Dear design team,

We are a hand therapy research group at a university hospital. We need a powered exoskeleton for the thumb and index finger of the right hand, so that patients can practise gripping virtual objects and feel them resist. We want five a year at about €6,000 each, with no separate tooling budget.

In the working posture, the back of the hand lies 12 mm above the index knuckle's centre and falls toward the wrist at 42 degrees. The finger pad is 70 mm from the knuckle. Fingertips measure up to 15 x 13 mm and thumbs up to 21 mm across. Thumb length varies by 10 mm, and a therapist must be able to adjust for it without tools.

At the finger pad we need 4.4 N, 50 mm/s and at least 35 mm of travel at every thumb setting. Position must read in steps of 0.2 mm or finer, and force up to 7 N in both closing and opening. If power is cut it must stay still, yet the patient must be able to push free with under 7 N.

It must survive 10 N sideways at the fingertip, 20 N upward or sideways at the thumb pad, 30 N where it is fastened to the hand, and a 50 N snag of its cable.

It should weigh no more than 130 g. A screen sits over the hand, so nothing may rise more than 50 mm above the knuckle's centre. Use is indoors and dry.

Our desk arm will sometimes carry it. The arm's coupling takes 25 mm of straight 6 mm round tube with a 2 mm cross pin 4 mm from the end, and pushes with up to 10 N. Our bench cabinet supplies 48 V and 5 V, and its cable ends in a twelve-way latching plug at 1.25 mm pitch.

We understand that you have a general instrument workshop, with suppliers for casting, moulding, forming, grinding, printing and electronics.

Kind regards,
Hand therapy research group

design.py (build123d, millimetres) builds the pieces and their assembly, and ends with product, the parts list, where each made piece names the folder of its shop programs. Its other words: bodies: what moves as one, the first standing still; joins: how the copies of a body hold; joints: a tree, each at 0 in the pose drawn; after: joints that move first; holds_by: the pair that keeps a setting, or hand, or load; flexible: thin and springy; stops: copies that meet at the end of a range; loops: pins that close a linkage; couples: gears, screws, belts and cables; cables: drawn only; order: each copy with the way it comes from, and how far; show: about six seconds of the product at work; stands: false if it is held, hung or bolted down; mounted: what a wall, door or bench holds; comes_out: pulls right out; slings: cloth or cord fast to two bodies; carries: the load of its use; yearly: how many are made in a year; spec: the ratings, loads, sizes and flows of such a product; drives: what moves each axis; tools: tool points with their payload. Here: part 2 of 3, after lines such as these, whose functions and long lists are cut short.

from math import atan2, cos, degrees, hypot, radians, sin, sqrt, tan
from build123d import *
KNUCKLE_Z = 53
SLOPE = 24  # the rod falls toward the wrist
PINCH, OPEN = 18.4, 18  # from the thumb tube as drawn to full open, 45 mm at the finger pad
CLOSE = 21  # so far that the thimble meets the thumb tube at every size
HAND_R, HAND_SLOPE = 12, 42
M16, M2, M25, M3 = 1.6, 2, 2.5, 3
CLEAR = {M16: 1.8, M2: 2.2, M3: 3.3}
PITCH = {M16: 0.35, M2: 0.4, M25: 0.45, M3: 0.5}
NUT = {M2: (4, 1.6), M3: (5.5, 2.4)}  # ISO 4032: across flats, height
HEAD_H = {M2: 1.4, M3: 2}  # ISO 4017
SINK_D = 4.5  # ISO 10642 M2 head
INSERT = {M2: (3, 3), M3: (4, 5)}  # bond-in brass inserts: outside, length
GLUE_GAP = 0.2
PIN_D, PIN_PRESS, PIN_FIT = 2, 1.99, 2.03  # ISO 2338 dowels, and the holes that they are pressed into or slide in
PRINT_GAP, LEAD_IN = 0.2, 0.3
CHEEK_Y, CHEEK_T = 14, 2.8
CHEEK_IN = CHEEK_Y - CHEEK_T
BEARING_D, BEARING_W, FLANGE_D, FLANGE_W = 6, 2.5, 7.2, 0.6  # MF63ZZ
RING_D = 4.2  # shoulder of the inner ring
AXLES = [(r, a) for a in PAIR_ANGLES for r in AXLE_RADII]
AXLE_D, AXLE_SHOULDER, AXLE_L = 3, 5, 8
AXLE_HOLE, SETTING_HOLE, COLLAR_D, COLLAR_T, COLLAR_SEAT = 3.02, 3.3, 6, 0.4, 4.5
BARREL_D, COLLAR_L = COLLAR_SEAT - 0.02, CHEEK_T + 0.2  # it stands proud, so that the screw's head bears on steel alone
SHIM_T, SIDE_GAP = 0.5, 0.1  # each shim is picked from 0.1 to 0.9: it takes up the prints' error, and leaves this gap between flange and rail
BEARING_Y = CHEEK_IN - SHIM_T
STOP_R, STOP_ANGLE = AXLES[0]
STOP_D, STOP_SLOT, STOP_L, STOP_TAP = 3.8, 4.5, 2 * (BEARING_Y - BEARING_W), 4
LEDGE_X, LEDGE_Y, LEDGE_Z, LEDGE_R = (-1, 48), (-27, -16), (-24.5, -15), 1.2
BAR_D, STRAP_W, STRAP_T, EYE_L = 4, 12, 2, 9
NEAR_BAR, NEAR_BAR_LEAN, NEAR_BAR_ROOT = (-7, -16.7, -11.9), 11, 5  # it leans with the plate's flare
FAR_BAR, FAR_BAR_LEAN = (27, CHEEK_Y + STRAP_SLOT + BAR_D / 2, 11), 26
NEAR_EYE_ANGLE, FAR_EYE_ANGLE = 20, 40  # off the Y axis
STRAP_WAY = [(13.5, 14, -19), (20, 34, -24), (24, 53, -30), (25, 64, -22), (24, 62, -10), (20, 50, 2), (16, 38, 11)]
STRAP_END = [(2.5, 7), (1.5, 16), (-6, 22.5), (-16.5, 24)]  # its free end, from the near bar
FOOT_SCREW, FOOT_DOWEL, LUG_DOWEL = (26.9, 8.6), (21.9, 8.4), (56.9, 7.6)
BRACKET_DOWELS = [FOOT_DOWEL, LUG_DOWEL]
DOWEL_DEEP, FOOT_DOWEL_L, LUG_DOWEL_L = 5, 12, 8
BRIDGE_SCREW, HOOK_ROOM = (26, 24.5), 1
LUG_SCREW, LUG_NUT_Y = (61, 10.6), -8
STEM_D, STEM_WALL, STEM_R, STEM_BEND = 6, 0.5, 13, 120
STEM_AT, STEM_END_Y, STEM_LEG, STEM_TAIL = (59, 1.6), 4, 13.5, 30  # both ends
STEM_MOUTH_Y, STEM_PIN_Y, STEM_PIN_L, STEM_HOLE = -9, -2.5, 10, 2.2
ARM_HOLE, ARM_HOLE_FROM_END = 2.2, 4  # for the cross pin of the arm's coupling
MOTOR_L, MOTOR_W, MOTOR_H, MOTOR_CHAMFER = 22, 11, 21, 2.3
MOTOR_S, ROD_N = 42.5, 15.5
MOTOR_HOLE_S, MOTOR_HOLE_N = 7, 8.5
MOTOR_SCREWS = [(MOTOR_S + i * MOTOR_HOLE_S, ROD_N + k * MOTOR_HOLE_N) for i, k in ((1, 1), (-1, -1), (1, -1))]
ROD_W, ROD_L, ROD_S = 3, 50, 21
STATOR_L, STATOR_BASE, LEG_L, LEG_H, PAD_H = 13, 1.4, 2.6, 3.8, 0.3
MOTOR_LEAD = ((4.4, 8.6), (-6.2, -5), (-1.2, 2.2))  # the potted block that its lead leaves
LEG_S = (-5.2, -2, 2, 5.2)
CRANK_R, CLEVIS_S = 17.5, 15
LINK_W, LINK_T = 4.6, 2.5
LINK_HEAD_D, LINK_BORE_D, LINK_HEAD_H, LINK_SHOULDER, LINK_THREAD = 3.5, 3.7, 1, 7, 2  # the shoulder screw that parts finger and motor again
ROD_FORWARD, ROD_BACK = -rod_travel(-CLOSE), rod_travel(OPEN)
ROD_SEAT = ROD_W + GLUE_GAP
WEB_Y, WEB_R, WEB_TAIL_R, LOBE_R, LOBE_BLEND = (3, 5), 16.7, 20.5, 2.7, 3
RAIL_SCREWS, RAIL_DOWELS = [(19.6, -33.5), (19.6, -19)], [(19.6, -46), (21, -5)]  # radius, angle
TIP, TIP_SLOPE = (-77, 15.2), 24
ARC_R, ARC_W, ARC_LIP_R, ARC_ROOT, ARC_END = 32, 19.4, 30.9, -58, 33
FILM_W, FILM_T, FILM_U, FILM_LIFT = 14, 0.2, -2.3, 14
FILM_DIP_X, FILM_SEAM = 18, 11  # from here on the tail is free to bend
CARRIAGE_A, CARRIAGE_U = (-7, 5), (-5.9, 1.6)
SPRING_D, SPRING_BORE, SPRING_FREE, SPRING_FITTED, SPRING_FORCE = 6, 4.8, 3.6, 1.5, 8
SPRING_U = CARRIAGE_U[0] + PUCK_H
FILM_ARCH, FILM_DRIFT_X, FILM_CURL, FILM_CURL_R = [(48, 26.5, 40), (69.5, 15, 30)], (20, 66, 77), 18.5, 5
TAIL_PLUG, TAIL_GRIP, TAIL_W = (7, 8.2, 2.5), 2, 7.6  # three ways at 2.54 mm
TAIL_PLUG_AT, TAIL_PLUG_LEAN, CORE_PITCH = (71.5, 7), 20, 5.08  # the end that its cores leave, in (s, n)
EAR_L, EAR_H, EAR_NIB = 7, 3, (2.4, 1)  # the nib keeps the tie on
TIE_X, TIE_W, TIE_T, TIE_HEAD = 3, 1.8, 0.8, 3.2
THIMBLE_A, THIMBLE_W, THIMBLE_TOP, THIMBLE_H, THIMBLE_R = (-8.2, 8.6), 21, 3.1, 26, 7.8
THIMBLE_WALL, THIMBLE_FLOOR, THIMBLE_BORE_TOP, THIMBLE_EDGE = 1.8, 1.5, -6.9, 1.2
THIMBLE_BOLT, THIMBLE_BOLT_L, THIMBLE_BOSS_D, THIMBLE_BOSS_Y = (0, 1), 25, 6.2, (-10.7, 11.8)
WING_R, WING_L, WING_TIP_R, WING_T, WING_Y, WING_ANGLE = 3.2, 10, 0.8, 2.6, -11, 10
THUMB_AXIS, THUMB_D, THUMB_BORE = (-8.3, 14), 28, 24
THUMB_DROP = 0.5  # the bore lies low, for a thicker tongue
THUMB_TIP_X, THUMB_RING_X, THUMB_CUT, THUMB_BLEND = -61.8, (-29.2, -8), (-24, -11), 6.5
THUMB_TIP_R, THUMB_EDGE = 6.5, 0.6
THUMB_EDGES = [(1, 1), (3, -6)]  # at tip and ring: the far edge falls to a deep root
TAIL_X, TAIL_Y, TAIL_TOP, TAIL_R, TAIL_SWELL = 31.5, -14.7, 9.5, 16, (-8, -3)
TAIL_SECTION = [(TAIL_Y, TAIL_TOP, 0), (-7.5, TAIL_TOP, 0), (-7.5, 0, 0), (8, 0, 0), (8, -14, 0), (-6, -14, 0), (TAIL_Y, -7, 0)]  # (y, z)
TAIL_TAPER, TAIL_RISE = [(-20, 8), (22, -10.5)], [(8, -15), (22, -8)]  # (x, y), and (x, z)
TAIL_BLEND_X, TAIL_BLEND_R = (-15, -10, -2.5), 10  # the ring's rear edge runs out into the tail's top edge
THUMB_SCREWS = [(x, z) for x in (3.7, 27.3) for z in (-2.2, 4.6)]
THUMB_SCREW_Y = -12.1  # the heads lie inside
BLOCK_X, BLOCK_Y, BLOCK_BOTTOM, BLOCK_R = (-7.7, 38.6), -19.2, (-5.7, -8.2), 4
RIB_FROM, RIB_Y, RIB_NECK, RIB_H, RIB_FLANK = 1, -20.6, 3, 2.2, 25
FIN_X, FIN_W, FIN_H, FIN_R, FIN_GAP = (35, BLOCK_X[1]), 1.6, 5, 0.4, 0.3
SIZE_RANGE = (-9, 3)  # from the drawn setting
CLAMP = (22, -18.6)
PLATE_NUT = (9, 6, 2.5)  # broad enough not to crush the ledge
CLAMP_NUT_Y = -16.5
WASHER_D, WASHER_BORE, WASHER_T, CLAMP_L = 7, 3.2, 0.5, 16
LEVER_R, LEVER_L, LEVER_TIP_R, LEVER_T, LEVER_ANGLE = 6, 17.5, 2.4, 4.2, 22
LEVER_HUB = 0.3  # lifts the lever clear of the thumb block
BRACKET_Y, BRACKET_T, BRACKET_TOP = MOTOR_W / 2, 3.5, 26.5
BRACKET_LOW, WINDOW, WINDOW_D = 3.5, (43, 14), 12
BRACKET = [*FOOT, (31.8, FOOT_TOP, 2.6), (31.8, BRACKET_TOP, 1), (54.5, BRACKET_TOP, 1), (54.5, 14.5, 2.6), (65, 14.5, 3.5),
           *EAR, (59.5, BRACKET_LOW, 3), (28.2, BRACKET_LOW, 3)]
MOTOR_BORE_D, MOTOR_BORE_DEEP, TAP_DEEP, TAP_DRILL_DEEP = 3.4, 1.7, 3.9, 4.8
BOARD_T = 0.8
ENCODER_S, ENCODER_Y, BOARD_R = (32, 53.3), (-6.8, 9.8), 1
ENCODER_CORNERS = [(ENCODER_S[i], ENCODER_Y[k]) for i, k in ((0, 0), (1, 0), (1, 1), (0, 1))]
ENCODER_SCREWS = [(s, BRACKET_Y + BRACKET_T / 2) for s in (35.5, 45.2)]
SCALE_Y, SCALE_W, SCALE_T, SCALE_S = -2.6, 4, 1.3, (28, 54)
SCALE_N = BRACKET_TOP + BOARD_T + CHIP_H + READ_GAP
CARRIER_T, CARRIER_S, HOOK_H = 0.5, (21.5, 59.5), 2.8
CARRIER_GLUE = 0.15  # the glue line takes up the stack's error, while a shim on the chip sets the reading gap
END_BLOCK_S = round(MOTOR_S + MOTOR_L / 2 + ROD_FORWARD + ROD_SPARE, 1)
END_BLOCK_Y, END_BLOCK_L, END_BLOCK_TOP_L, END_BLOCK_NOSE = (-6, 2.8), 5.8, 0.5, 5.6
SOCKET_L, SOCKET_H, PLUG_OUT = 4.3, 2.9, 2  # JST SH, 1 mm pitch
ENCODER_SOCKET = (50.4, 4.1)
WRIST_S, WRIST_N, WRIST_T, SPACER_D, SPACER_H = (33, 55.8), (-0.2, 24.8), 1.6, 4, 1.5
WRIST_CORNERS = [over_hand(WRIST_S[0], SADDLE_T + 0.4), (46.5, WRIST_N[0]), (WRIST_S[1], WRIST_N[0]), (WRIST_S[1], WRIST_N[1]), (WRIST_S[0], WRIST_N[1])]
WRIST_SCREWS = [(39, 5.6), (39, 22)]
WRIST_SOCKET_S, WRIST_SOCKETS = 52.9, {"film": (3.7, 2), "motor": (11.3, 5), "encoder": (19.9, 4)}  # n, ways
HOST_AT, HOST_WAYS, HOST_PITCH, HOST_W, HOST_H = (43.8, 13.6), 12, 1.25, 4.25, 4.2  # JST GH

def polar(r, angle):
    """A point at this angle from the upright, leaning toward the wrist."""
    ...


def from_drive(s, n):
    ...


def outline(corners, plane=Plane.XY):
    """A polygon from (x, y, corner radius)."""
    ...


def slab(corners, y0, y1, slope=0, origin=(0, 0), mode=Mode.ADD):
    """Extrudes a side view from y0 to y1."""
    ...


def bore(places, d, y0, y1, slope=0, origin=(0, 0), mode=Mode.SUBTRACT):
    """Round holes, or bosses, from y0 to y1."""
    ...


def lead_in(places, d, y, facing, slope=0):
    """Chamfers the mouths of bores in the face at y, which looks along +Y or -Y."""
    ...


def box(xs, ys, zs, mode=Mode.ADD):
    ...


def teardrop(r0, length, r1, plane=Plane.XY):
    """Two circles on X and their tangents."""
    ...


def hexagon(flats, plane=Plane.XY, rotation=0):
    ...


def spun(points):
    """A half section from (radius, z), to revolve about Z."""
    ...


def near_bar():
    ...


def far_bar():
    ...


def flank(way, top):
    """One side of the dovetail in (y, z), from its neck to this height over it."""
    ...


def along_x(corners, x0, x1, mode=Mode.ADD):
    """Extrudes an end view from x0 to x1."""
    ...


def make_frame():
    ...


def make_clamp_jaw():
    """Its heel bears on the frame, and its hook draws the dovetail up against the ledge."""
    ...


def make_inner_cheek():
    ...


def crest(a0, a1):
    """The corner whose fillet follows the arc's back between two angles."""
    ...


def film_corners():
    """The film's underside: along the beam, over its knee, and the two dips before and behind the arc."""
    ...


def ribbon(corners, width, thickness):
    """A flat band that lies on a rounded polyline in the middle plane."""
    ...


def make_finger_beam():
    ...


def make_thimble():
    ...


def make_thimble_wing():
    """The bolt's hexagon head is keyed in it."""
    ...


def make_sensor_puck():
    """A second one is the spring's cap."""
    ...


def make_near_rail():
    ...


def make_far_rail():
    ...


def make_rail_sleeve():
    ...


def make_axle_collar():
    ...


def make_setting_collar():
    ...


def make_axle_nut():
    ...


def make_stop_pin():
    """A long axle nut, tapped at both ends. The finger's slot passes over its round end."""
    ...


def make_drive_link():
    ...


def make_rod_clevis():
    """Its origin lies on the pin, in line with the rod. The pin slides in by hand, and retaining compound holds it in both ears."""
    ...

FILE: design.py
def make_rod_end_block():
    """Its origin lies in its front face, on the rod's axis. It bears flat on the rod's top, and is glued at the sides."""
    seat, bottom = SCALE_N + SCALE_T - ROD_N, -ROD_W / 2 - 0.2
    top = seat + 1.6
    with BuildPart() as block:
        slab([(0, bottom, 0), (END_BLOCK_L, bottom, 0), (END_BLOCK_L, 3, 4), (END_BLOCK_TOP_L, top, 0), (-END_BLOCK_NOSE, top, 0), (-END_BLOCK_NOSE, seat - 1.5, 0), (0, seat - 2.4, 0)], *END_BLOCK_Y)
        extrude(outline([(END_BLOCK_Y[1], 3, 0), (END_BLOCK_Y[1], top, 0), (SCALE_Y + SCALE_W / 2 + 1.1, top, 0), (SCALE_Y + SCALE_W / 2 + 1.1, seat - 4, 0)], Plane.YZ), 10, both=True, mode=Mode.SUBTRACT)
        fillet(block.faces().sort_by(Axis.Y)[0].edges(), 0.5)
        box((-1, END_BLOCK_L), (-ROD_SEAT / 2, ROD_SEAT / 2), (bottom, ROD_W / 2), Mode.SUBTRACT)
        box((-END_BLOCK_NOSE, CARRIER_S[1] - END_BLOCK_S), (SCALE_Y - SCALE_W / 2 - 0.1, SCALE_Y + SCALE_W / 2 + 0.1), (seat - CARRIER_GLUE, top), Mode.SUBTRACT)
    return block.part


def make_scale_carrier():
    """A strip with a turned-down nose. Its underside lies on z = 0, its rear end on x = 0."""
    length, t = CARRIER_S[1] - CARRIER_S[0], CARRIER_T
    with BuildPart() as carrier:
        slab([(0, 0, 0), (0, t, 0), (-length, t, 2 * t), (-length, t - HOOK_H, 0), (t - length, t - HOOK_H, 0), (t - length, 0, t)], -SCALE_W / 2, SCALE_W / 2)
    return carrier.part


def make_motor_bracket():
    """Drawn in (s, n), with its motor face on z = 0 and its back toward -z."""
    with BuildPart() as bracket:
        extrude(outline(BRACKET), BRACKET_T, dir=(0, 0, -1))
        with Locations(Plane((0, 0, -BRACKET_T), (1, 0, 0), (0, 0, -1))):
            with Locations([(s, -n) for s, n in MOTOR_SCREWS]):
                CounterBoreHole(CLEAR[M16] / 2, MOTOR_BORE_D / 2, MOTOR_BORE_DEEP)
        with Locations(BRACKET_DOWELS):
            CounterSinkHole(PIN_FIT / 2, PIN_FIT / 2 + LEAD_IN, counter_sink_angle=90)
        for places, d in (([FOOT_SCREW, LUG_SCREW], CLEAR[M3]), (WRIST_SCREWS, M2), ([WINDOW], WINDOW_D)):
            with Locations(places):
                Hole(d / 2)
        for s, y in ENCODER_SCREWS:
            with Locations(Plane((s, BRACKET_TOP, BRACKET_Y - y), z_dir=(0, 1, 0))):
                Hole(M16 / 2, TAP_DEEP)
                Hole((M16 - PITCH[M16]) / 2, TAP_DRILL_DEEP)
    return bracket.part


def make_thumb_tube():
    """Its origin lies on the thumb's axis."""
    r, (x0, x1), (cut_x, cut_y) = THUMB_D / 2, THUMB_RING_X, THUMB_CUT

    def bore_out():
        with Locations((0, 0, -THUMB_DROP)):
            Cylinder(THUMB_BORE / 2, -3 * THUMB_TIP_X, rotation=(0, 90, 0), mode=Mode.SUBTRACT)

    with BuildPart() as tube:
        Cylinder(r, 2 - 2 * THUMB_TIP_X, rotation=(0, 90, 0))
        bore_out()
        # Two slanted cuts leave a ring, and a round-tipped tongue for the thumb's pad
        for way, (tip, root) in zip((1, -1), THUMB_EDGES):
            shape = [(THUMB_TIP_X, r + 1, 0), (THUMB_TIP_X, tip, THUMB_TIP_R), (x0, root, THUMB_BLEND), (x0, -r - 1, 0), (0, -r - 1, 0), (0, r + 1, 0)]
            extrude(outline(shape, Plane((0, 0, 0), (1, 0, 0), (0, -1, way))), r + 1, both=True, mode=Mode.INTERSECT)
        # The rear edge is slanted, to spare the thumb's web
        extrude(outline([(THUMB_TIP_X - 1, -r - 1, 0), (x1, -r - 1, 0), (x1, cut_y, 2), (cut_x, r + 1, 0), (THUMB_TIP_X - 1, r + 1, 0)]), r + 1, both=True, mode=Mode.INTERSECT)
        skins = tube.faces().sort_by(SortBy.AREA)[-2:]
        fillet([e for f in tube.faces() if f not in skins for e in f.edges() if any(e in skin.edges() for skin in skins)], THUMB_EDGE)
        # The tail that is screwed into the block
        with BuildPart():
            (a, b), (wide, narrow), (low, high) = TAIL_SWELL, TAIL_TAPER, TAIL_RISE
            revolve(outline([(cut_x, 0, 0), (cut_x, r, 0), (a, r, 0), (b, TAIL_R, 0), (TAIL_X, TAIL_R, 0), (TAIL_X, 0, 0)]), Axis.X)
            along_x(TAIL_SECTION, cut_x, TAIL_X, Mode.INTERSECT)
            extrude(outline([(*wide, 0), (*narrow, 10), (TAIL_X + 1, narrow[1], 0), (TAIL_X + 1, wide[1], 0)]), TAIL_R, both=True, mode=Mode.SUBTRACT)
            slab([(*low, 0), (*high, 10), (TAIL_X + 1, high[1], 0), (TAIL_X + 1, low[1], 0)], -TAIL_R, 0, mode=Mode.SUBTRACT)
            with BuildPart():
                (front, corner, rear), edge = TAIL_BLEND_X, TAIL_SECTION[1][0]
                extrude(outline([(front, 0, 0), (corner, edge, TAIL_BLEND_R), (rear, edge, 0), (rear, -r, 0), (front, -r, 0)]), r, dir=(0, 0, 1))
                slab([(front, 0, 0), (front, r + 1, 0), (rear, TAIL_TOP, 0), (rear, 0, 0)], -r, 0, mode=Mode.INTERSECT)
                Cylinder(r, -3 * THUMB_TIP_X, rotation=(0, 90, 0), mode=Mode.INTERSECT)
            bore_out()
        bore(THUMB_SCREWS, SINK_D, THUMB_SCREW_Y, 0)
        with Locations([Plane((x, THUMB_SCREW_Y, z), z_dir=(0, 1, 0)) for x, z in THUMB_SCREWS]):
            CounterSinkHole(CLEAR[M2] / 2, SINK_D / 2, depth=4, counter_sink_angle=90)
    return tube.part


def make_thumb_block():
    """Its origin lies on the thumb's axis."""
    (x0, x1), dy, dz = BLOCK_X, -THUMB_AXIS[0], KNUCKLE_Z - THUMB_AXIS[1]
    top, inner, shelf = LEDGE_Z[0] + dz, LEDGE_Y[1] + dy, TAIL_TOP + 0.1
    with BuildPart() as block:
        along_x([(BLOCK_Y, -THUMB_D / 2, 0), (TAIL_Y, -THUMB_D / 2, 0), (TAIL_Y, shelf, 2), (inner, shelf, 1), (inner, top, 0.5), (BLOCK_Y, top, BLOCK_R)], x0, x1)
        slab([(x0 + 1, BLOCK_BOTTOM[0], 0.6), (x1, BLOCK_BOTTOM[1], 0.6), (x1, top + 1, 0), (x0, top + 1, BLOCK_R + 2), (x0, 8, 0)], BLOCK_Y, 0, mode=Mode.INTERSECT)
        extrude(outline([(x0 - 1, TAIL_Y - 1, 0), (x0 + 10, inner + 1, 0), (x0 - 1, inner + 1, 0)]), 2 * top, both=True, mode=Mode.SUBTRACT)
        # The dovetail, and its fin
        along_x([(y + dy, z + dz, r) for y, z, r in (*flank(-1, RIB_H), *flank(1, RIB_H)[::-1])], RIB_FROM, x1)
        with BuildSketch(Plane.XY.offset(top + RIB_H)):
            with Locations((FIN_X[1], RIB_Y + dy - FIN_GAP)):
                RectangleRounded(FIN_X[1] - FIN_X[0], FIN_W, FIN_R, align=Align.MAX)
        extrude(amount=FIN_H - RIB_H)
        bore(THUMB_SCREWS, CLEAR[M2], BLOCK_Y, TAIL_Y)
        bore(THUMB_SCREWS, INSERT[M2][0] + GLUE_GAP, TAIL_Y - INSERT[M2][1], TAIL_Y)
        lead_in(THUMB_SCREWS, INSERT[M2][0] + GLUE_GAP, TAIL_Y, 1)
    return block.part


def make_clamp_lever():
    with BuildPart() as lever:
        extrude(teardrop(LEVER_R, LEVER_L, LEVER_TIP_R), LEVER_T)
        fillet(lever.faces().sort_by(Axis.Z)[-1].edges(), 1.2)
        fillet(lever.faces().sort_by(Axis.Z)[0].edges(), 0.6)
        Cylinder(WASHER_D / 2, LEVER_HUB, align=(Align.CENTER, Align.CENTER, Align.MAX))
        Hole(CLEAR[M3] / 2)
        extrude(hexagon(NUT[M3][0] + GLUE_GAP, Plane.XY.offset(LEVER_T), LEVER_ANGLE), -HEAD_H[M3], mode=Mode.SUBTRACT)
    return lever.part


def make_clamp_nut():
    with BuildPart() as nut:
        with BuildSketch():
            RectangleRounded(*PLATE_NUT[:2], 1)
        extrude(amount=PLATE_NUT[2])
        Hole(M3 / 2)
    return nut.part


def make_stem():
    """It starts at the floor of its socket, along -Y, and bends back over the wrist."""
    with BuildPart() as stem:
        with BuildLine() as path:
            leg = Line((0, 0), (0, -STEM_LEG))
            bend = JernArc(leg @ 1, leg % 1, STEM_R, STEM_BEND)
            PolarLine(bend @ 1, STEM_TAIL, direction=bend % 1)
        with BuildSketch(Plane.XZ):
            Circle(STEM_D / 2)
            Circle(STEM_D / 2 - STEM_WALL, mode=Mode.SUBTRACT)
        sweep(path=path.wire())
        chamfer([f.outer_wire().edge() for f in stem.faces().filter_by(GeomType.PLANE)], LEAD_IN)
        with Locations(Pos(0, STEM_PIN_Y - STEM_END_Y, 0) * Rot(0, SLOPE, 0)):
            Cylinder(STEM_HOLE / 2, 2 * STEM_D, mode=Mode.SUBTRACT)
        with Locations(bend @ 1 + (bend % 1) * (STEM_TAIL - ARM_HOLE_FROM_END)):
            Cylinder(ARM_HOLE / 2, 2 * STEM_D, mode=Mode.SUBTRACT)
    return stem.part


def board_outline(corners):
    return outline([(*corner, BOARD_R) for corner in corners])


def board(corners, thickness, holes, d):
    with BuildPart() as pcb:
        extrude(board_outline(corners), thickness, dir=(0, 0, 1))
        with Locations(holes):
            Hole(d / 2)
    return pcb.part


def make_encoder_board():
    """Drawn in (s, y)."""
    return board(ENCODER_CORNERS, BOARD_T, ENCODER_SCREWS, CLEAR[M16])


def make_wrist_board():
    """Drawn in (s, -n): its parts look away from the bracket."""
    return board([(s, -n) for s, n in WRIST_CORNERS], WRIST_T, [(s, -n) for s, n in WRIST_SCREWS], CLEAR[M2])


# Bought parts

STATOR_H = STATOR_BASE + LEG_H + PAD_H
MOTOR_HOLES = [(s, n) for s in (-MOTOR_HOLE_S, 0, MOTOR_HOLE_S) for n in (-MOTOR_HOLE_N, MOTOR_HOLE_N)]


def make_motor():
    with BuildPart() as motor:
        Box(MOTOR_L, MOTOR_W, MOTOR_H)
        chamfer(motor.edges().filter_by(Axis.Z).group_by(Axis.Y)[0], MOTOR_CHAMFER)
        chamfer(motor.edges().filter_by(Plane.XY), 0.3)
        # The seam between the two halves, the rod's tunnel and the stators' room
        box((-MOTOR_L, MOTOR_L), (-MOTOR_W, 0.5 - MOTOR_W / 2), (-0.25, 0.25), Mode.SUBTRACT)
        Box(MOTOR_L, ROD_W + 0.1, ROD_W + 0.4, mode=Mode.SUBTRACT)
        Box(STATOR_L + 1, ROD_W + 1, ROD_W + 2 * STATOR_H, mode=Mode.SUBTRACT)
        box(*MOTOR_LEAD)
        bore(MOTOR_HOLES, M16, -MOTOR_W / 2, MOTOR_W / 2)
    return motor.part


def make_motor_stator():
    """Four piezo legs with their friction pads, standing on the rod."""
    with BuildPart() as stator:
        box((-STATOR_L / 2, STATOR_L / 2), (-ROD_W / 2, ROD_W / 2), (PAD_H + LEG_H, STATOR_H))
        for s in LEG_S:
            box((s - LEG_L / 2, s + LEG_L / 2), (-ROD_W / 2, ROD_W / 2), (PAD_H, PAD_H + LEG_H))
            box((s - PAD_H, s + PAD_H), (-ROD_W / 2, ROD_W / 2), (0, PAD_H))
    return stator.part


def block(length, width, height):
    with BuildPart() as part:
        Box(length, width, height, align=(Align.MIN, Align.CENTER, Align.MIN))
    return part.part


def make_drive_rod():
    return block(ROD_L, ROD_W, ROD_W)


def make_magnetic_scale():
    return block(SCALE_S[1] - SCALE_S[0], SCALE_W, SCALE_T)


def make_socket(ways):
    """A side-entry JST SH header with its plug, whose wires leave along +X."""
    with BuildPart() as socket:
        Box(SOCKET_L, ways + 2, SOCKET_H, align=(Align.CENTER, Align.CENTER, Align.MIN))
        box((SOCKET_L / 2, SOCKET_L / 2 + PLUG_OUT), (-ways / 2 - 0.5, ways / 2 + 0.5), (0.4, SOCKET_H - 0.3))
        box((SOCKET_L / 2 + PLUG_OUT - 0.8, SOCKET_L / 2 + PLUG_OUT), (-ways / 2 - 1.3, ways / 2 + 1.3), (0.4, SOCKET_H - 0.3))
    return socket.part


def make_host_socket():
    """A top-entry JST GH header, into which the bench cable's plug latches."""
    row = HOST_PITCH * (HOST_WAYS - 1)
    with BuildPart() as socket:
        Box(HOST_W, row + 4.5, HOST_H, align=(Align.CENTER, Align.CENTER, Align.MIN))
        box((-1.3, 1.3), (-row / 2 - 1.3, row / 2 + 1.3), (1.2, HOST_H), Mode.SUBTRACT)
    return socket.part


def make_film_sensor():
    with BuildPart() as film:
        add(ribbon([*film_corners()[:3], crest(-FILM_LIFT, FILM_SEAM), (*polar(ARC_R, FILM_SEAM), 0)], FILM_W, FILM_T))
        fillet([e for e in film.edges().sort_by(Axis.X)[:4] if e.length < 1], FILM_W / 2 - 0.5)
    return film.part


def make_film_tail():
    """It narrows to its plug's width on the way down. It drifts sideways by a slight twist, which is drawn flat"""
    end, curl = TAIL_END.position, (TAIL_END * Pos(-FILM_CURL, 0, 0)).position
    down, (x0, x1, x2) = ((FILM_ARCH[1][0] + curl.X) / 2, (FILM_ARCH[1][1] + curl.Z) / 2, 0), FILM_DRIFT_X
    middle = [(0, 0, FILM_W, 0), (x0, 0, FILM_W, 60), (x1, TAIL_PLUG_Y - 1, FILM_W, 10), (x2, TAIL_PLUG_Y, TAIL_W, 3), (curl.X, TAIL_PLUG_Y, TAIL_W, 0)]
    with BuildPart() as tail:
        add(ribbon([(*polar(ARC_R, FILM_SEAM), 0), crest(FILM_SEAM, FILM_LIFT), film_corners()[3], *FILM_ARCH, down], 3 * FILM_W, FILM_T))
        plan = [(x, y + way * width / 2, r) for way in (1, -1) for x, y, width, r in middle[::way]]
        extrude(outline(plan), 2 * ARC_R, both=True, mode=Mode.INTERSECT)
        add(ribbon([down, (curl.X, curl.Z, FILM_CURL_R), (end.X, end.Z, 0)], TAIL_W, FILM_T).translate((0, TAIL_PLUG_Y, 0)))
    return tail.part


def make_tail_plug():
    """Crimped over the tail's end, which is trimmed to its width."""
    with BuildPart() as plug:
        add(block(*TAIL_PLUG).translate((-TAIL_GRIP, 0, (FILM_T - TAIL_PLUG[2]) / 2)))
        box((-TAIL_GRIP, 0), (-TAIL_W / 2, TAIL_W / 2), (0, FILM_T), Mode.SUBTRACT)
    return plug.part


def make_cable_tie():
    """Drawn tight round the tail's plug and the bracket's ear, with its head on the far side."""
    _, width, height = TAIL_PLUG
    half = [(width / 2, height / 2), (width / 2, -height / 2), (BRACKET_T / 2, -height / 2 - EAR_H)]
    bundle = outline([(way * y, z, 0) for way in (1, -1) for y, z in half[::way]], Plane.YZ)
    with BuildPart() as tie:
        with BuildSketch(Plane.YZ):
            add(Plane.YZ.to_local_coords(bundle))
            offset(amount=TIE_T)
        extrude(amount=TIE_W / 2, both=True)
        with Locations((0, width / 2, 0)):
            Box(TIE_HEAD, TIE_HEAD, TIE_HEAD, align=(Align.CENTER, Align.MIN, Align.CENTER))
        extrude(bundle, TIE_HEAD, both=True, mode=Mode.SUBTRACT)
    return tie.part


def strap_eye(plane):
    """The strap's end, folded round a bar on the plane's normal; it leaves along X."""
    with BuildPart() as eye:
        extrude(teardrop(BAR_D / 2 + 0.05 + STRAP_T, EYE_L, 0.8 * STRAP_T, plane), STRAP_W / 2, both=True)
        extrude(teardrop(BAR_D / 2 + 0.05, EYE_L - 2 * STRAP_T, 0.1, plane), STRAP_W, both=True, mode=Mode.SUBTRACT)
    return eye.part


def make_strap():
    """It runs from the side plate across the palm, behind the fingers' roots, round the hand's edge and over its back to the inner cheek."""
    near = Plane(NEAR_BAR, -near_bar().z_dir + near_bar().x_dir * tan(radians(NEAR_EYE_ANGLE)), near_bar().y_dir)
    far = Plane(FAR_BAR, -far_bar().x_dir - far_bar().z_dir * tan(radians(FAR_EYE_ANGLE)), -far_bar().y_dir)
    hand = Plane(Rot(0, HAND_SLOPE, 0))
    way = Spline(near.origin + near.x_dir * (EYE_L - 1), *(hand.from_local_coords(p) for p in STRAP_WAY), far.origin + far.x_dir * (EYE_L - 1), tangents=(near.x_dir, -far.x_dir),
                 tangent_scalars=(1, 1))
    with BuildPart() as strap:
        for k in range(41):
            heading = way % (k / 40)
            across = -hand.x_dir + (near.z_dir + hand.x_dir) * max(1 - k / 4, 0) ** 2 + (far.z_dir + hand.x_dir) * max(k / 4 - 9, 0) ** 2
            with BuildSketch(Plane(way @ (k / 40), across - heading * across.dot(heading), heading)):
                Rectangle(STRAP_W - 0.6, STRAP_T)
        loft()
        add([strap_eye(near), strap_eye(far)])
        with BuildLine(Plane(NEAR_BAR, (1, 0, 0), near_bar().y_dir)) as end:
            Spline(STRAP_END)
        with BuildSketch(Plane(end.line @ 0, near_bar().y_dir, end.line % 0)):
            Rectangle(STRAP_W - 0.2, STRAP_T)
        sweep(path=end.wire())
    return strap.part


def make_bearing_inner():
    with BuildPart() as ring:
        revolve(spun([(AXLE_D / 2, 0), (RING_D / 2, 0), (RING_D / 2, BEARING_W), (AXLE_D / 2, BEARING_W)]), Axis.Z)
    return ring.part


def make_bearing_outer():
    """With its balls and shields; the flange lies on z = 0."""
    r = RING_D / 2 + 0.05
    with BuildPart() as ring:
        revolve(spun([(r, 0.15), (2.6, 0.15), (2.6, 0), (FLANGE_D / 2, 0), (FLANGE_D / 2, FLANGE_W), (BEARING_D / 2, FLANGE_W), (BEARING_D / 2, BEARING_W, 0.15),
                      (2.6, BEARING_W), (2.6, BEARING_W - 0.15), (r, BEARING_W - 0.15)]), Axis.Z)
    return ring.part


def shank(d, length):
    tip = 0.12 * d
    return [(0, -length), (d / 2 - tip, -length), (d / 2, tip - length)]


def button_head(stem):
    """The head of ISO 7380 M3, on a stem from (radius, z)."""
    with BuildPart() as screw:
        with BuildSketch(Plane.XZ):
            with BuildLine():
                Polyline((1.2, 1.65), (0, 1.65), *stem, (M3 / 2, 0), (2.85, 0), (2.85, 0.25))
                RadiusArc((1.2, 1.65), (2.85, 0.25), 3)
            make_face()
        revolve(axis=Axis.Z)
        extrude(hexagon(2, Plane.XY.offset(1.65)), -1.1, mode=Mode.SUBTRACT)
    return screw.part


def make_button_screw(length):
    """ISO 7380 M3."""
    return button_head(shank(M3, length))


def make_axle_screw():
    """Its ground shoulder carries the bearing, and ends inside the ring with every shim."""
    return button_head([*shank(M25, AXLE_L), (M25 / 2, -AXLE_SHOULDER), (AXLE_D / 2, -AXLE_SHOULDER)])


def make_cap_screw(d, length):
    """ISO 4762."""
    head = {M16: 3, M2: 3.8}[d] / 2
    with BuildPart() as screw:
        revolve(spun([*shank(d, length), (d / 2, 0), (head, 0), (head, d, 0.1 * d), (0, d)]), Axis.Z)
        extrude(hexagon(1.5, Plane.XY.offset(d)), -0.55 * d, mode=Mode.SUBTRACT)
    return screw.part


def make_sunk_screw(length):
    """ISO 10642 M2."""
    with BuildPart() as screw:
        revolve(spun([*shank(M2, length), (M2 / 2, -1.24), (2.24, 0), (0, 0)]), Axis.Z)
        extrude(hexagon(1.3), -0.85, mode=Mode.SUBTRACT)
    return screw.part


def make_link_screw():
    """A low-head shoulder screw, whose shoulder stops on the far rail."""
    with BuildPart() as screw:
        revolve(spun([*shank(M16, LINK_SHOULDER + LINK_THREAD), (M16 / 2, -LINK_SHOULDER), (PIN_D / 2, -LINK_SHOULDER), (PIN_D / 2, 0), (LINK_HEAD_D / 2, 0),
                      (LINK_HEAD_D / 2, LINK_HEAD_H, 0.15), (0, LINK_HEAD_H)]), Axis.Z)
        extrude(hexagon(1.3, Plane.XY.offset(LINK_HEAD_H)), -0.8, mode=Mode.SUBTRACT)
    return screw.part


def hexagon_head(flats, height):
    """Its corners are chamfered at 30 degrees."""
    r, rise = flats / 2 - 0.05, 0.6 * tan(radians(30))
    with BuildPart() as head:
        extrude(hexagon(flats), height)
        revolve(spun([(0, 0), (r, 0), (r + 0.6, rise), (r + 0.6, height - rise), (r, height), (0, height)]), Axis.Z, mode=Mode.INTERSECT)
    return head.part


def make_hexagon_bolt(d, length):
    """ISO 4017."""
    with BuildPart() as bolt:
        revolve(spun([*shank(d, length), (d / 2, 0), (0, 0)]), Axis.Z)
        add(hexagon_head(NUT[d][0], HEAD_H[d]))
    return bolt.part


def make_nut(d):
    with BuildPart() as nut:
        add(hexagon_head(*NUT[d]))
        Hole(d / 2)
    return nut.part


def make_ring(outside, inside, height):
    with BuildPart() as ring:
        Cylinder(outside / 2, height, align=(Align.CENTER, Align.CENTER, Align.MIN))
        Hole(inside / 2)
    return ring.part


def make_insert(d):
    return make_ring(INSERT[d][0], d, INSERT[d][1])


def make_preload_spring():
    """A crest-to-crest wave spring, drawn as a plain ring at its fitted height"""
    return make_ring(SPRING_D, SPRING_BORE, SPRING_FITTED)


def make_dowel(length):
    with BuildPart() as dowel:
        Cylinder(PIN_D / 2, length, align=(Align.CENTER, Align.CENTER, Align.MIN))
        chamfer(dowel.edges().filter_by(GeomType.CIRCLE), 0.1 * PIN_D)
    return dowel.part


# Places
KNUCKLE = Pos(0, 0, KNUCKLE_Z)
DRIVE = KNUCKLE * Rot(0, SLOPE, 0)
FINGERTIP = KNUCKLE * Pos(TIP[0], 0, TIP[1]) * Rot(0, -TIP_SLOPE, 0)
THUMB = Pos(0, *THUMB_AXIS)
NEAR, FAR = Rot(90, 0, 0), Rot(-90, 0, 0)  # a part's Z looks toward the thumb side, or away from it
BRACKET_BACK = BRACKET_Y + BRACKET_T
WRIST_Y = BRACKET_BACK + SPACER_H
LEVER_Y = LEDGE_Y[0] - WASHER_T - LEVER_HUB
TAIL_PLUG_Y = BRACKET_Y + BRACKET_T / 2
TAIL_SEAT = Rot(0, SLOPE, 0) * Pos(TAIL_PLUG_AT[0], TAIL_PLUG_Y, TAIL_PLUG_AT[1]) * Rot(0, -TAIL_PLUG_LEAN, 0)
TAIL_END = TAIL_SEAT * Pos(TAIL_PLUG[0] - TAIL_GRIP, 0, FILM_T / 2) * Rot(0, 180, 0)


def at(point, y):
    return Pos(point[0], y, point[1])


def on_axles(y, outward, axles=AXLES):
    """The axles, near side first, at this distance from the middle."""
    return [KNUCKLE * Rot(0, angle, 0) * Pos(0, way * y, r) * (FAR if (way > 0) == outward else NEAR) for way in (-1, 1) for r, angle in axles]


if __name__ == "__main__":
    axle_screw, axle_nut, inner_ring, outer_ring = make_axle_screw(), make_axle_nut(), make_bearing_inner(), make_bearing_outer()
    axle_collar, setting_collar, shim = make_axle_collar(), make_setting_collar(), make_ring(RING_D, AXLE_HOLE, SHIM_T)
    rail_pin, sleeve, puck = make_dowel(10), make_rail_sleeve(), make_sensor_puck()
    stator, small_screw, socket = make_motor_stator(), make_cap_screw(M16, 4), make_socket(4)
    rail_screw, thumb_screw = make_sunk_screw(10), make_sunk_screw(6)
    motor_screw, wrist_screw, spacer = make_cap_screw(M16, 5), make_cap_screw(M2, 6), make_ring(SPACER_D, CLEAR[M2], SPACER_H)
    small_insert = make_insert(M2)
    motor = DRIVE * Pos(MOTOR_S, 0, ROD_N)
    lever = KNUCKLE * at(CLAMP, LEVER_Y) * NEAR
    wing = FINGERTIP * at(THIMBLE_BOLT, WING_Y) * NEAR * Rot(0, 0, 180 - WING_ANGLE)

    wrist = {name: DRIVE * Pos(WRIST_SOCKET_S, WRIST_Y + WRIST_T, n) * FAR for name, (n, ways) in WRIST_SOCKETS.items()}
    assembly = Compound(children=[
        KNUCKLE * make_frame(),  # Frame-1
        KNUCKLE * make_inner_cheek(),  # Inner cheek-1
        *[place * axle_screw for place in on_axles(CHEEK_IN + COLLAR_L, True)],  # Axle screw
        *[place * axle_collar for place in on_axles(CHEEK_IN + COLLAR_T, False, AXLES[::2])],  # Axle collar
        *[place * setting_collar for place in on_axles(CHEEK_IN + COLLAR_T, False, AXLES[1::2])],  # Setting collar
        *[place * shim for place in on_axles(CHEEK_IN, False)],  # Axle shim
        *[place * inner_ring for place in on_axles(BEARING_Y, False)],  # Bearing inner ring
        *[place * outer_ring for place in on_axles(BEARING_Y, False)],  # Bearing outer ring
        *[place * axle_nut for place in on_axles(BEARING_Y - BEARING_W, False, AXLES[1:])],  # Axle nut
        KNUCKLE * at(polar(STOP_R, STOP_ANGLE), -STOP_L / 2) * FAR * make_stop_pin(),  # Stop pin-1
        DRIVE * at(FOOT_DOWEL, BRACKET_Y - DOWEL_DEEP) * FAR * make_dowel(FOOT_DOWEL_L),  # Foot dowel-1
        DRIVE * at(LUG_DOWEL, BRACKET_Y - DOWEL_DEEP) * FAR * make_dowel(LUG_DOWEL_L),  # Lug dowel-1
        DRIVE * at(FOOT_SCREW, BRACKET_Y) * NEAR * make_insert(M3),  # Foot insert-1
        DRIVE * at(BRIDGE_SCREW, CHEEK_IN) * NEAR * small_insert,  # Bridge insert-1
        DRIVE * at(FOOT_SCREW, CHEEK_Y) * FAR * make_button_screw(14),  # Foot screw-1
        DRIVE * at(BRIDGE_SCREW, CHEEK_Y) * FAR * make_cap_screw(M2, 8),  # Bridge screw-1
        DRIVE * at(LUG_SCREW, BRACKET_BACK) * FAR * make_button_screw(20),  # Lug screw-1
        KNUCKLE * at(from_drive(*LUG_SCREW), LUG_NUT_Y) * NEAR * make_nut(M3),  # Lug nut-1
        KNUCKLE * at(from_drive(*STEM_AT), STEM_END_Y) * make_stem(),  # Stem-1
        DRIVE * Pos(STEM_AT[0], STEM_PIN_Y, STEM_AT[1] - STEM_PIN_L / 2) * make_dowel(STEM_PIN_L),  # Stem pin-1
        KNUCKLE * make_strap(),  # Strap-1
        DRIVE * Pos(0, BRACKET_Y, 0) * NEAR * make_motor_bracket(),  # Motor bracket-1
        motor * make_motor(),  # Motor-1
        *[motor * Rot(angle, 0, 0) * Pos(0, 0, ROD_W / 2) * stator for angle in (0, 180)],  # Motor stator
        DRIVE * Pos(ROD_S, 0, ROD_N - ROD_W / 2) * make_drive_rod(),  # Drive rod-1
        *[DRIVE * at(p, BRACKET_BACK - MOTOR_BORE_DEEP) * FAR * motor_screw for p in MOTOR_SCREWS],  # Motor screw
        DRIVE * Pos(0, 0, BRACKET_TOP) * make_encoder_board(),  # Encoder board-1
        DRIVE * Pos(*ENCODER_SOCKET, BRACKET_TOP + BOARD_T) * socket,  # Encoder plug-1
        *[DRIVE * Pos(s, y, BRACKET_TOP + BOARD_T) * small_screw for s, y in ENCODER_SCREWS],  # Encoder screw
        DRIVE * Pos(0, WRIST_Y, 0) * FAR * make_wrist_board(),  # Wrist board-1
        *[DRIVE * at(p, BRACKET_BACK) * FAR * spacer for p in WRIST_SCREWS],  # Board spacer
        *[DRIVE * at(p, WRIST_Y + WRIST_T) * FAR * wrist_screw for p in WRIST_SCREWS],  # Board screw
        wrist["encoder"] * socket,  # Encoder plug-2
        wrist["motor"] * make_socket(5),  # Motor plug-1
        wrist["film"] * make_socket(2),  # Film plug-1
        DRIVE * at(HOST_AT, WRIST_Y + WRIST_T) * FAR * make_host_socket(),  # Host socket-1
        DRIVE * Pos(CLEVIS_S, 0, ROD_N) * make_rod_clevis(),  # Rod clevis-1
        DRIVE * Pos(CLEVIS_S, 2.5, ROD_N) * NEAR * make_dowel(5),  # Clevis pin-1
        DRIVE * Pos(END_BLOCK_S, 0, ROD_N) * make_rod_end_block(),  # Rod end block-1
        DRIVE * Pos(CARRIER_S[1], SCALE_Y, SCALE_N + SCALE_T) * make_scale_carrier(),  # Scale carrier-1
        DRIVE * Pos(SCALE_S[0], SCALE_Y, SCALE_N) * make_magnetic_scale(),  # Magnetic scale-1
        DRIVE * Pos(0, LINK_T / 2, CRANK_R) * NEAR * Rot(0, 0, degrees(atan2(ROD_N - CRANK_R, CLEVIS_S))) * make_drive_link(),  # Drive link-1
        KNUCKLE * make_finger_beam(),  # Finger beam-1
        DRIVE * Pos(0, -WEB_Y[0], 0) * NEAR * make_near_rail(),  # Near rail-1
        DRIVE * Pos(0, WEB_Y[0], 0) * Rot(0, 0, 180) * NEAR * make_far_rail(),  # Far rail-1
        *[DRIVE * at(polar(*dowel), WEB_Y[1]) * NEAR * rail_pin for dowel in RAIL_DOWELS],  # Rail pin
        *[DRIVE * at(polar(*screw), WEB_Y[0]) * NEAR * sleeve for screw in RAIL_SCREWS],  # Rail sleeve
        DRIVE * Pos(0, WEB_Y[0] - LINK_SHOULDER, CRANK_R) * NEAR * make_link_screw(),  # Link screw-1
        *[DRIVE * at(polar(*screw), -WEB_Y[1]) * NEAR * rail_screw for screw in RAIL_SCREWS],  # Rail screw
        KNUCKLE * make_film_sensor(),  # Film sensor-1
        KNUCKLE * make_film_tail(),  # Film tail-1
        KNUCKLE * TAIL_END * make_tail_plug(),  # Tail plug-1
        KNUCKLE * TAIL_SEAT * Pos(TIE_X, 0, 0) * make_cable_tie(),  # Cable tie-1
        FINGERTIP * Pos(0, 0, FILM_U + FILM_T) * puck,  # Sensor puck-1
        FINGERTIP * Pos(0, 0, SPRING_U) * make_preload_spring(),  # Preload spring-1
        FINGERTIP * Pos(0, 0, CARRIAGE_U[0]) * puck,  # Spring cap-1
        FINGERTIP * make_thimble(),  # Thimble-1
        wing * Pos(0, 0, WING_T - HEAD_H[M2]) * make_hexagon_bolt(M2, THIMBLE_BOLT_L),  # Thimble bolt-1
        wing * make_thimble_wing(),  # Thimble wing-1
        FINGERTIP * at(THIMBLE_BOLT, THIMBLE_BOSS_Y[1]) * NEAR * make_nut(M2),  # Thimble nut-1
        THUMB * make_thumb_tube(),  # Thumb tube-1
        THUMB * make_thumb_block(),  # Thumb block-1
        *[THUMB * at(p, TAIL_Y) * NEAR * small_insert for p in THUMB_SCREWS],  # Thumb insert
        *[THUMB * at(p, THUMB_SCREW_Y) * FAR * thumb_screw for p in THUMB_SCREWS],  # Thumb screw
        lever * Rot(0, 0, 180 - LEVER_ANGLE) * make_clamp_lever(),  # Clamp lever-1
        lever * Pos(0, 0, LEVER_T - HEAD_H[M3]) * make_hexagon_bolt(M3, CLAMP_L),  # Clamp bolt-1
        lever * Pos(0, 0, -LEVER_HUB - WASHER_T) * make_ring(WASHER_D, WASHER_BORE, WASHER_T),  # Clamp washer-1
        KNUCKLE * make_clamp_jaw(),  # Clamp jaw-1
        KNUCKLE * at(CLAMP, CLAMP_NUT_Y) * FAR * make_clamp_nut(),  # Clamp nut-1
    ])


def spot(place):
    return list(place.position)


def copies(name, count, first=1):
    return [f"{name}-{k}" for k in range(first, first + count)]


def on_drive(s, y, n):
    return spot(DRIVE * Pos(s, y, n))


def on_frame(x, y, z):
    return spot(KNUCKLE * Pos(x, y, z))


def drive_way(s, y, n):
    return list((Rot(0, SLOPE, 0) * Pos(s, y, n)).position)


def printed(folder):
    return {"folder": folder, "material": "resin", "finish": "#f1efe4 plastic"}


def female(d, start, end):
    return {"male": False, "d": d, "pitch": PITCH[d], "from": list(start), "to": list(end)}


def insert(d, grams):
    outside, length = INSERT[d]
    return {"bought": f"bond-in threaded bush M{d}, {outside} x {length}", "material": "brass", "finish": "brass", "grams": grams,
            "threads": [female(d, (0, 0, 0), (0, 0, length))]}


def lead(d, finishes, pitch, way):
    """Cores side by side along (point, the direction in which they are spread, and their pitch where it differs)."""
    cores = []
    for k, finish in enumerate(finishes):
        points = [Vector(p) + Vector(across).normalized() * (k - (len(finishes) - 1) / 2) * (*own, pitch)[0] for p, across, *own in way]
        headings = [(points[min(n + 1, len(way) - 1)] - points[max(n - 1, 0)]).normalized() for n in range(len(way))]
        cores.append({"d": d, "finish": finish, "through": [["frame", list(p), list(h)] for p, h in zip(points, headings)]})
    return cores


def into_socket(name, across):
    """The last two points of a lead, into its plug on the wrist board."""
    s, y = WRIST_SOCKET_S + SOCKET_L / 2 + PLUG_OUT, WRIST_Y + WRIST_T + SOCKET_H / 2
    return [(on_drive(s + out, y, WRIST_SOCKETS[name][0]), across, 1) for out in (3.5, 0)]


def put(names, way=None, travel=None, **more):
    return {"put": [names] if isinstance(names, str) else names, **({"from": list(way), "travel": travel} if way else {}), **more}


def bearings(cheek, inward):
    """The steps that fit four bearings to the open near (0) or far (1) cheek. The outer axles are tightened first. Each inner one is then
    pushed against a gauge 0.02 thinner than the rail while its nut is tightened: that is the guide's preload, and it is set anew in the same way."""
    outward, its = [-v for v in inward], lambda name, count=len(AXLES): copies(name, count, 1 + cheek * count)
    return [put(its("Axle collar", 2) + its("Setting collar", 2), inward, 8), put(its("Axle screw"), outward, 12), put(its("Axle shim"), inward, 8),
            put(its("Bearing inner ring") + its("Bearing outer ring"), inward, 8), put(its("Axle nut", 3), inward, 6)]


MOTOR = "linear walking piezo motor, twin stator, 20 N, 48 V, with 50 mm drive rod and five-core lead"
BEARING = "flanged ball bearing MF63ZZ 3 x 6 x 2.5"
FILM = "film force sensor, low range, 0 to 15 N at 0.5 V, 14 x 0.2 x 215"
X, Y, Z, BACK_Y = [1, 0, 0], [0, 1, 0], [0, 0, 1], [0, -1, 0]
ALONG_ROD, UP, DOWN = drive_way(1, 0, 0), drive_way(0, 0, 1), drive_way(0, 0, -1)
TIP_OUT, TIP_DOWN = [list((Rot(0, -TIP_SLOPE, 0) * Pos(*way)).position) for way in ((-1, 0, 0), (0, 0, -1))]
PAD_POINT = spot(FINGERTIP * Pos(0, 0, (THIMBLE_BORE_TOP + THIMBLE_TOP - THIMBLE_H + THIMBLE_FLOOR) / 2))
THUMB_PAD = spot(THUMB * Pos(THUMB_TIP_X + 10, 0, THUMB_BORE / 2 - THUMB_DROP))
CLAMP_POINT = spot(KNUCKLE * at(CLAMP, LEVER_Y))
LEAD_OUT = (ENCODER_SOCKET[0] + SOCKET_L / 2 + PLUG_OUT, ENCODER_SOCKET[1], BRACKET_TOP + BOARD_T + SOCKET_H / 2)
MOTOR_FORCE, MOTOR_HOLD, MOTOR_SPEED = 20, 22, 15
ROLLERS = range(1, 2 * len(AXLES) + 1)

product = {
    "name": "Haptic pinch glove",
    "yearly": 5,
    "pieces": {
        "Frame": printed("frame"),
        "Inner cheek": printed("inner_cheek"),
        "Finger beam": printed("finger_beam"),
        "Thimble": printed("thimble"),
        "Thimble wing": printed("thimble_wing"),
        "Thumb tube": printed("thumb_tube"),
        "Thumb block": printed("thumb_block"),
        "Clamp jaw": {"folder": "clamp_jaw", "material": "aluminium 6061-T6", "finish": "aluminium"},
        "Clamp lever": printed("clamp_lever"),
        "Rod end block": printed("rod_end_block"),
        "Near rail": {"folder": "near_rail", "material": "stainless steel 420", "finish": "stainless steel"},
        "Far rail": {"folder": "far_rail", "material": "stainless steel 420", "finish": "stainless steel"},
        "Axle collar": {"folder": "axle_collar", "material": "stainless steel 303", "finish": "stainless steel"},
        "Setting collar": {"folder": "setting_collar", "material": "stainless steel 303", "finish": "stainless steel"},
        "Axle nut": {"folder": "axle_nut", "material": "stainless steel 303", "finish": "stainless steel"},
        "Stop pin": {"folder": "stop_pin", "material": "stainless steel 303", "finish": "stainless steel"},
        "Rail sleeve": {"folder": "rail_sleeve", "material": "stainless steel 303", "finish": "stainless steel"},
        "Sensor puck": {"folder": "sensor_puck", "material": "stainless steel 304", "finish": "stainless steel"},
        "Spring cap": {"folder": "sensor_puck", "material": "stainless steel 304", "finish": "stainless steel"},
        "Drive link": {"folder": "drive_link", "material": "stainless steel 304", "finish": "stainless steel"},
        "Clamp nut": {"folder": "clamp_nut", "material": "stainless steel 304", "finish": "stainless steel"},
        "Rod clevis": {"folder": "rod_clevis", "material": "aluminium 7075-T6", "finish": "aluminium"},
        "Motor bracket": {"folder": "motor_bracket", "material": "aluminium 6061-T6", "finish": "black anodised aluminium"},
        "Scale carrier": {"folder": "scale_carrier", "material": "stainless steel 430", "finish": "#4a4238 steel"},
        "Stem": {"folder": "stem", "material": "stainless steel 304", "finish": "stainless steel"},
        "Encoder board": {"folder": "encoder_board", "material": "FR4", "finish": "black plastic"},
        "Wrist board": {"folder": "wrist_board", "material": "FR4", "finish": "black plastic"},
        "Motor": {"bought": MOTOR, "material": "stainless steel", "finish": "#8a7a5a steel", "grams": 24.6,
                  "threads": [female(M16, (s, MOTOR_W / 2, n), (s, -MOTOR_W / 2, n)) for s, n in MOTOR_HOLES]},
        "Motor stator": {"bought": MOTOR, "material": "ceramic", "finish": "grey ceramic", "grams": 1.3},
        "Drive rod": {"bought": MOTOR, "material": "ceramic", "finish": "#f6ecc8 ceramic", "grams": 1.8},
        "Bearing inner ring": {"bought": BEARING, "material": "steel", "finish": "steel", "grams": 0.1},
        "Bearing outer ring": {"bought": BEARING, "material": "steel", "finish": "steel", "grams": 0.25},
        "Axle screw": {"bought": f"button-head shoulder screw, ground shoulder {AXLE_D} x {AXLE_SHOULDER}, M{M25} x {AXLE_L - AXLE_SHOULDER}",
                       "material": "stainless steel", "finish": "stainless steel", "grams": 0.55,
                       "threads": [{"male": True, "d": M25, "pitch": PITCH[M25], "from": [0, 0, -AXLE_SHOULDER], "to": [0, 0, -AXLE_L]}]},
        "Axle shim": {"bought": f"inner-ring shim {AXLE_D} x {RING_D}, from a set of 0.1 to 0.9", "material": "stainless steel", "finish": "stainless steel", "grams": 0.03},
        "Preload spring": {"bought": f"crest-to-crest wave spring for a {SPRING_D} mm bore, free height {SPRING_FREE}, {SPRING_FORCE} N at {SPRING_FITTED}",
                           "material": "stainless steel", "finish": "stainless steel", "grams": 0.05},
        "Link screw": {"bought": "low-head hardened shoulder screw, ground shoulder 2 x 7, M1.6 x 2", "material": "steel", "finish": "blackened steel", "grams": 0.27,
                       "threads": [{"male": True, "d": M16, "pitch": PITCH[M16], "from": [0, 0, -LINK_SHOULDER], "to": [0, 0, -LINK_SHOULDER - LINK_THREAD]}]},
        "Magnetic scale": {"bought": "magnetic scale strip, 2 mm poles, 4 x 1.3, self-adhesive", "material": "ferrite", "finish": "#2a211a plastic", "grams": 0.5},
        # Sensor and tail are one strip, parted here where it leaves the beam
        "Film sensor": {"bought": FILM, "material": "PET", "finish": "#dcd8c4 plastic", "grams": 0.35, "flexible": True},
        "Film tail": {"bought": FILM, "material": "PET", "finish": "#dcd8c4 plastic", "grams": 0.4, "flexible": True},
        "Tail plug": {"bought": "crimp connector for flat film, 3 ways at 2.54 mm", "material": "PA6", "finish": "#6e6470 plastic", "grams": 0.2},
        "Cable tie": {"bought": f"cable tie {TIE_W} x 71", "material": "PA6", "finish": "#2a211a plastic", "grams": 0.07, "flexible": True},
        # Its hook-and-loop ends are drawn closed round the bars
        "Strap": {"bought": "hook-and-loop webbing strap, 12 x 2", "material": "fabric", "finish": "#f3ecec fabric", "grams": 2.5},
        # Header and plug are drawn as one: only the header is soldered, and the plug pulls out
        "Encoder plug": {"bought": "JST SH connector, 4 ways, header and plug, 50 V 1 A", "material": "PA6", "finish": "#faf4dc plastic", "grams": 0.15},
        "Motor plug": {"bought": "JST SH connector, 5 ways, header and plug, 50 V 1 A", "material": "PA6", "finish": "#faf4dc plastic", "grams": 0.17},
        "Film plug": {"bought": "JST SH connector, 2 ways, header and plug, 50 V 1 A", "material": "PA6", "finish": "#faf4dc plastic", "grams": 0.1},
        "Host socket": {"bought": "JST GH connector, 12 ways, latching top-entry header, 50 V 1 A", "material": "PA6", "finish": "#faf4dc plastic", "grams": 0.4},
        "Foot insert": insert(M3, 0.25),
        "Bridge insert": insert(M2, 0.1),
        "Thumb insert": insert(M2, 0.1),
        "Board spacer": {"bought": "nylon spacer 2.2 x 4 x 1.5", "material": "PA6", "finish": "white plastic", "grams": 0.01},
        **{name: {"bought": size, "finish": "stainless steel"} for name, size in {
            "Foot screw": "ISO7380 M3x14", "Lug screw": "ISO7380 M3x20", "Bridge screw": "ISO4762 M2x8",
            "Motor screw": "ISO4762 M1.6x5", "Board screw": "ISO4762 M2x6", "Thimble bolt": "ISO4017 M2x25", "Rail screw": "ISO10642 M2x10",
            "Thumb screw": "ISO10642 M2x6", "Thimble nut": "ISO4032 M2", "Clamp washer": "ISO7089 M3", "Lug dowel": "ISO2338 2x8",
            "Foot dowel": "ISO2338 2x12", "Stem pin": "ISO2338 2x10", "Rail pin": "ISO2338 2x10", "Clevis pin": "ISO2338 2x5"}.items()},
        **{name: {"bought": size, "finish": "blackened steel"} for name, size in {
            "Clamp bolt": "ISO4017 M3x16", "Lug nut": "ISO4032 M3", "Encoder screw": "ISO4762 M1.6x4"}.items()},
    },
    "bodies": {
        "frame": ["Frame-1"],
        # Carriage and thimble move by hundredths on the leaves, and count with the beam
        "finger": ["Finger beam-1", "Near rail-1", "Far rail-1", *copies("Rail pin", 2), *copies("Rail sleeve", 2), "Link screw-1", *copies("Rail screw", 2),
                   "Film sensor-1", "Sensor puck-1", "Preload spring-1", "Spring cap-1", "Thimble-1", "Thimble bolt-1", "Thimble wing-1", "Thimble nut-1"],
        "rod": ["Drive rod-1", "Rod clevis-1", "Clevis pin-1", "Rod end block-1", "Scale carrier-1", "Magnetic scale-1"],
        "link": ["Drive link-1"],
        "thumb": ["Thumb block-1", "Thumb tube-1", *copies("Thumb insert", 4), *copies("Thumb screw", 4)],
        "lever": ["Clamp lever-1", "Clamp bolt-1"],
        **{f"roller {k}": [f"Bearing outer ring-{k}"] for k in ROLLERS},
    },
    "joins": [
        ["Foot insert-1", "Frame-1", "glue"], ["Bridge insert-1", "Frame-1", "glue"], ["Stem-1", "Frame-1", "glue"], ["Stem pin-1", "Frame-1", "glue"],
        *[[pin, "Frame-1", "glue"] for pin in ("Foot dowel-1", "Lug dowel-1", "Clamp nut-1")],
        *[[bush, cheek, "glue"] for name in ("Axle collar", "Setting collar") for cheek, first in (("Frame-1", 1), ("Inner cheek-1", 3)) for bush in copies(name, 2, first)],
        *[[bush, "Thumb block-1", "glue"] for bush in copies("Thumb insert", 4)],
        *[[pin, rail, "press"] for pin in copies("Rail pin", 2) for rail in ("Near rail-1", "Far rail-1")],
        *[[rail, "Finger beam-1", "glue"] for rail in ("Near rail-1", "Far rail-1")],
        ["Clevis pin-1", "Rod clevis-1", "glue"], ["Rod clevis-1", "Drive rod-1", "glue"], ["Rod end block-1", "Drive rod-1", "glue"],
        ["Scale carrier-1", "Rod end block-1", "glue"], ["Magnetic scale-1", "Scale carrier-1", "glue"],
        ["Film sensor-1", "Finger beam-1", "glue"], ["Film tail-1", "Finger beam-1", "glue"], ["Sensor puck-1", "Film sensor-1", "glue"], ["Clamp bolt-1", "Clamp lever-1", "glue"],
        ["Spring cap-1", "Finger beam-1", "glue"], ["Thimble bolt-1", "Thimble wing-1", "glue"], ["Thimble nut-1", "Thimble-1", "glue"],
        ["Film tail-1", "Tail plug-1", "crimp"], ["Cable tie-1", "Tail plug-1", "tie"], ["Cable tie-1", "Motor bracket-1", "tie"],
        ["Encoder plug-1", "Encoder board-1", "solder"],
        *[[plug, "Wrist board-1", "solder"] for plug in ("Encoder plug-2", "Motor plug-1", "Film plug-1", "Host socket-1")],
    ],
    "joints": [
        {"name": "pinch", "type": "hinge", "on": "frame", "moves": "finger", "at": spot(KNUCKLE), "axis": Y, "range": [-CLOSE, OPEN]},
        {"name": "rod", "type": "slide", "on": "frame", "moves": "rod", "at": on_drive(MOTOR_S, 0, ROD_N), "axis": ALONG_ROD, "range": [-ROD_FORWARD, ROD_BACK]},
        {"name": "link", "type": "hinge", "on": "rod", "moves": "link", "at": on_drive(CLEVIS_S, 0, ROD_N), "axis": Y},
        *[{"name": f"roller {k}", "type": "hinge", "on": "frame", "moves": f"roller {k}", "at": spot(place), "axis": Y}
          for k, place in zip(ROLLERS, on_axles(BEARING_Y - BEARING_W / 2, False))],
        {"name": "clamp", "type": "screw", "on": "frame", "moves": "lever", "at": CLAMP_POINT, "axis": BACK_Y, "pitch": PITCH[M3], "range": [0, 9 * 360], "comes_out": True},
        {"name": "thumb size", "type": "slide", "on": "frame", "moves": "thumb", "at": on_frame(CLAMP[0], RIB_Y, LEDGE_Z[0]), "axis": X,
         "range": list(SIZE_RANGE), "after": {"clamp": 180}, "holds_by": ["Clamp jaw-1", "Thumb block-1"]},
    ],
    "loops": [{"between": ["link", "finger"], "at": on_drive(0, 0, CRANK_R), "axis": Y}],
    "couples": [{"follows": f"roller {k}", "drive": "pinch", "friction": True, "between": [f"Bearing outer ring-{k}", "Near rail-1" if k <= len(AXLES) else "Far rail-1"]}
                for k in ROLLERS],
    # A pinch ends with the thimble on the thumb tube, at every size: the wearer's grip passes from finger to thumb, and not through the guide.
    # The stop pin ends the opening, and ends the closing only while the thumb tube is off
    "stops": [
        {"joint": "pinch", "at": -PINCH, "between": ["Thimble-1", "Thumb tube-1"]},
        {"joint": "pinch", "at": OPEN, "between": ["Finger beam-1", "Stop pin-1"]},
        *[{"joint": "thumb size", "at": end, "between": ["Thumb block-1", "Clamp jaw-1"]} for end in SIZE_RANGE],
    ],
    # The tail's arch gives its root's 22 mm of travel; its plug and cores stay still
    "slings": [["Film tail-1", "finger", "frame"]],
    # The motor drives with 20 N. The peak and the brake are its legs' friction, which holds 22 N with or without power
    "drives": [{"joint": "pinch", "by": ["Motor-1", "Drive rod-1"], "rated": MOTOR_FORCE * CRANK_R / 1000, "peak": MOTOR_HOLD * CRANK_R / 1000,
                "speed": round(degrees(MOTOR_SPEED / CRANK_R)), "brake": True}],
    "tools": [{"on": "Thimble-1", "at": PAD_POINT, "payload_kg": 0.44}],
    # Supply, from the bench cabinet through the host socket on the wrist board; its screened cable latches there, and is tied to the saddle's lip:
    #   48 V, 0.15 A a phase: current-limited four-channel amplifier -> motor plug -> grey five-core lead -> both stators (four phases and ground).
    #     The bench's stop button and watchdog cut this rail, and the rod then stays where it is.
    #   5 V, 30 mA: bench supply -> encoder plug -> red and green wires -> encoder; A and B return on yellow and orange to the counter.
    #   0.5 V, under 1 mA: amplifier on the wrist board, from the 5 V -> film plug -> grey and red cores -> tail plug -> film sensor.
    #     Its output returns to the bench's analogue input between two grounds. The preload keeps it over 1 N in use: under 0.5 N, the bench takes the film for open and stops the motor.
    "cables": [
        *lead(0.7, ["#8e8a86 plastic"] * 5, 0.7, [
            (on_drive(MOTOR_S + sum(MOTOR_LEAD[0]) / 2, MOTOR_LEAD[1][0], ROD_N + 1), ALONG_ROD), (on_drive(50.3, -8.2, 18.6), ALONG_ROD),
            (on_frame(57, -12, -4.4), ALONG_ROD), (on_frame(61.3, -17.5, -8), X), (on_frame(65.5, -25, -12.5), X), (on_frame(70, -30, -14), (1, 0, 0.7)),
            (on_frame(74.5, -30.5, -14.5), Z), (on_frame(77, -26, -14), (1, 0, 1)), (on_frame(76.8, -17, -15), X), (on_frame(74.5, -7, -19.5), X),
            (on_drive(73, 1, 1.5), ALONG_ROD), (on_drive(71, 8, -0.8), ALONG_ROD), (on_drive(69, 15, 1.5), ALONG_ROD), (on_drive(66.5, 17.5, 7), drive_way(1, 0, 0.6)),
            (on_drive(64, 15.3, 10.2), drive_way(0.5, 0, 1)), *into_socket("motor", UP)]),
        *lead(0.7, ["#d8c83a plastic", "#c2321c plastic", "#e06a1e plastic", "#2f8a3c plastic"], 1, [
            (on_drive(*LEAD_OUT), Y), (on_drive(LEAD_OUT[0] + 4, *LEAD_OUT[1:]), Y), (on_frame(70.7, 5.5, -2.5), (-0.5, 1, 0)),
            (on_frame(71.5, 6, -12), (-1, 0.3, 0)), (on_frame(67.5, 10.5, -12.5), (-0.6, 0, -1)), *into_socket("encoder", DOWN)]),
        *lead(0.7, ["#8e8a86 plastic", "#7a1c1c plastic"], CORE_PITCH, [
            (spot(KNUCKLE * TAIL_SEAT), Y), (on_drive(68.6, 8.2, 6.1), Y, 4.1), (on_drive(66.3, 10.3, 5.7), Y, 2),
            (on_drive(64.1, 12.2, 4.7), drive_way(0, 0.8, 1), 1.1), *into_socket("film", UP)]),
    ],
    "order": [
        put("Frame-1"),
        put(["Foot insert-1", "Bridge insert-1", "Foot dowel-1", "Lug dowel-1"], Y, 15),
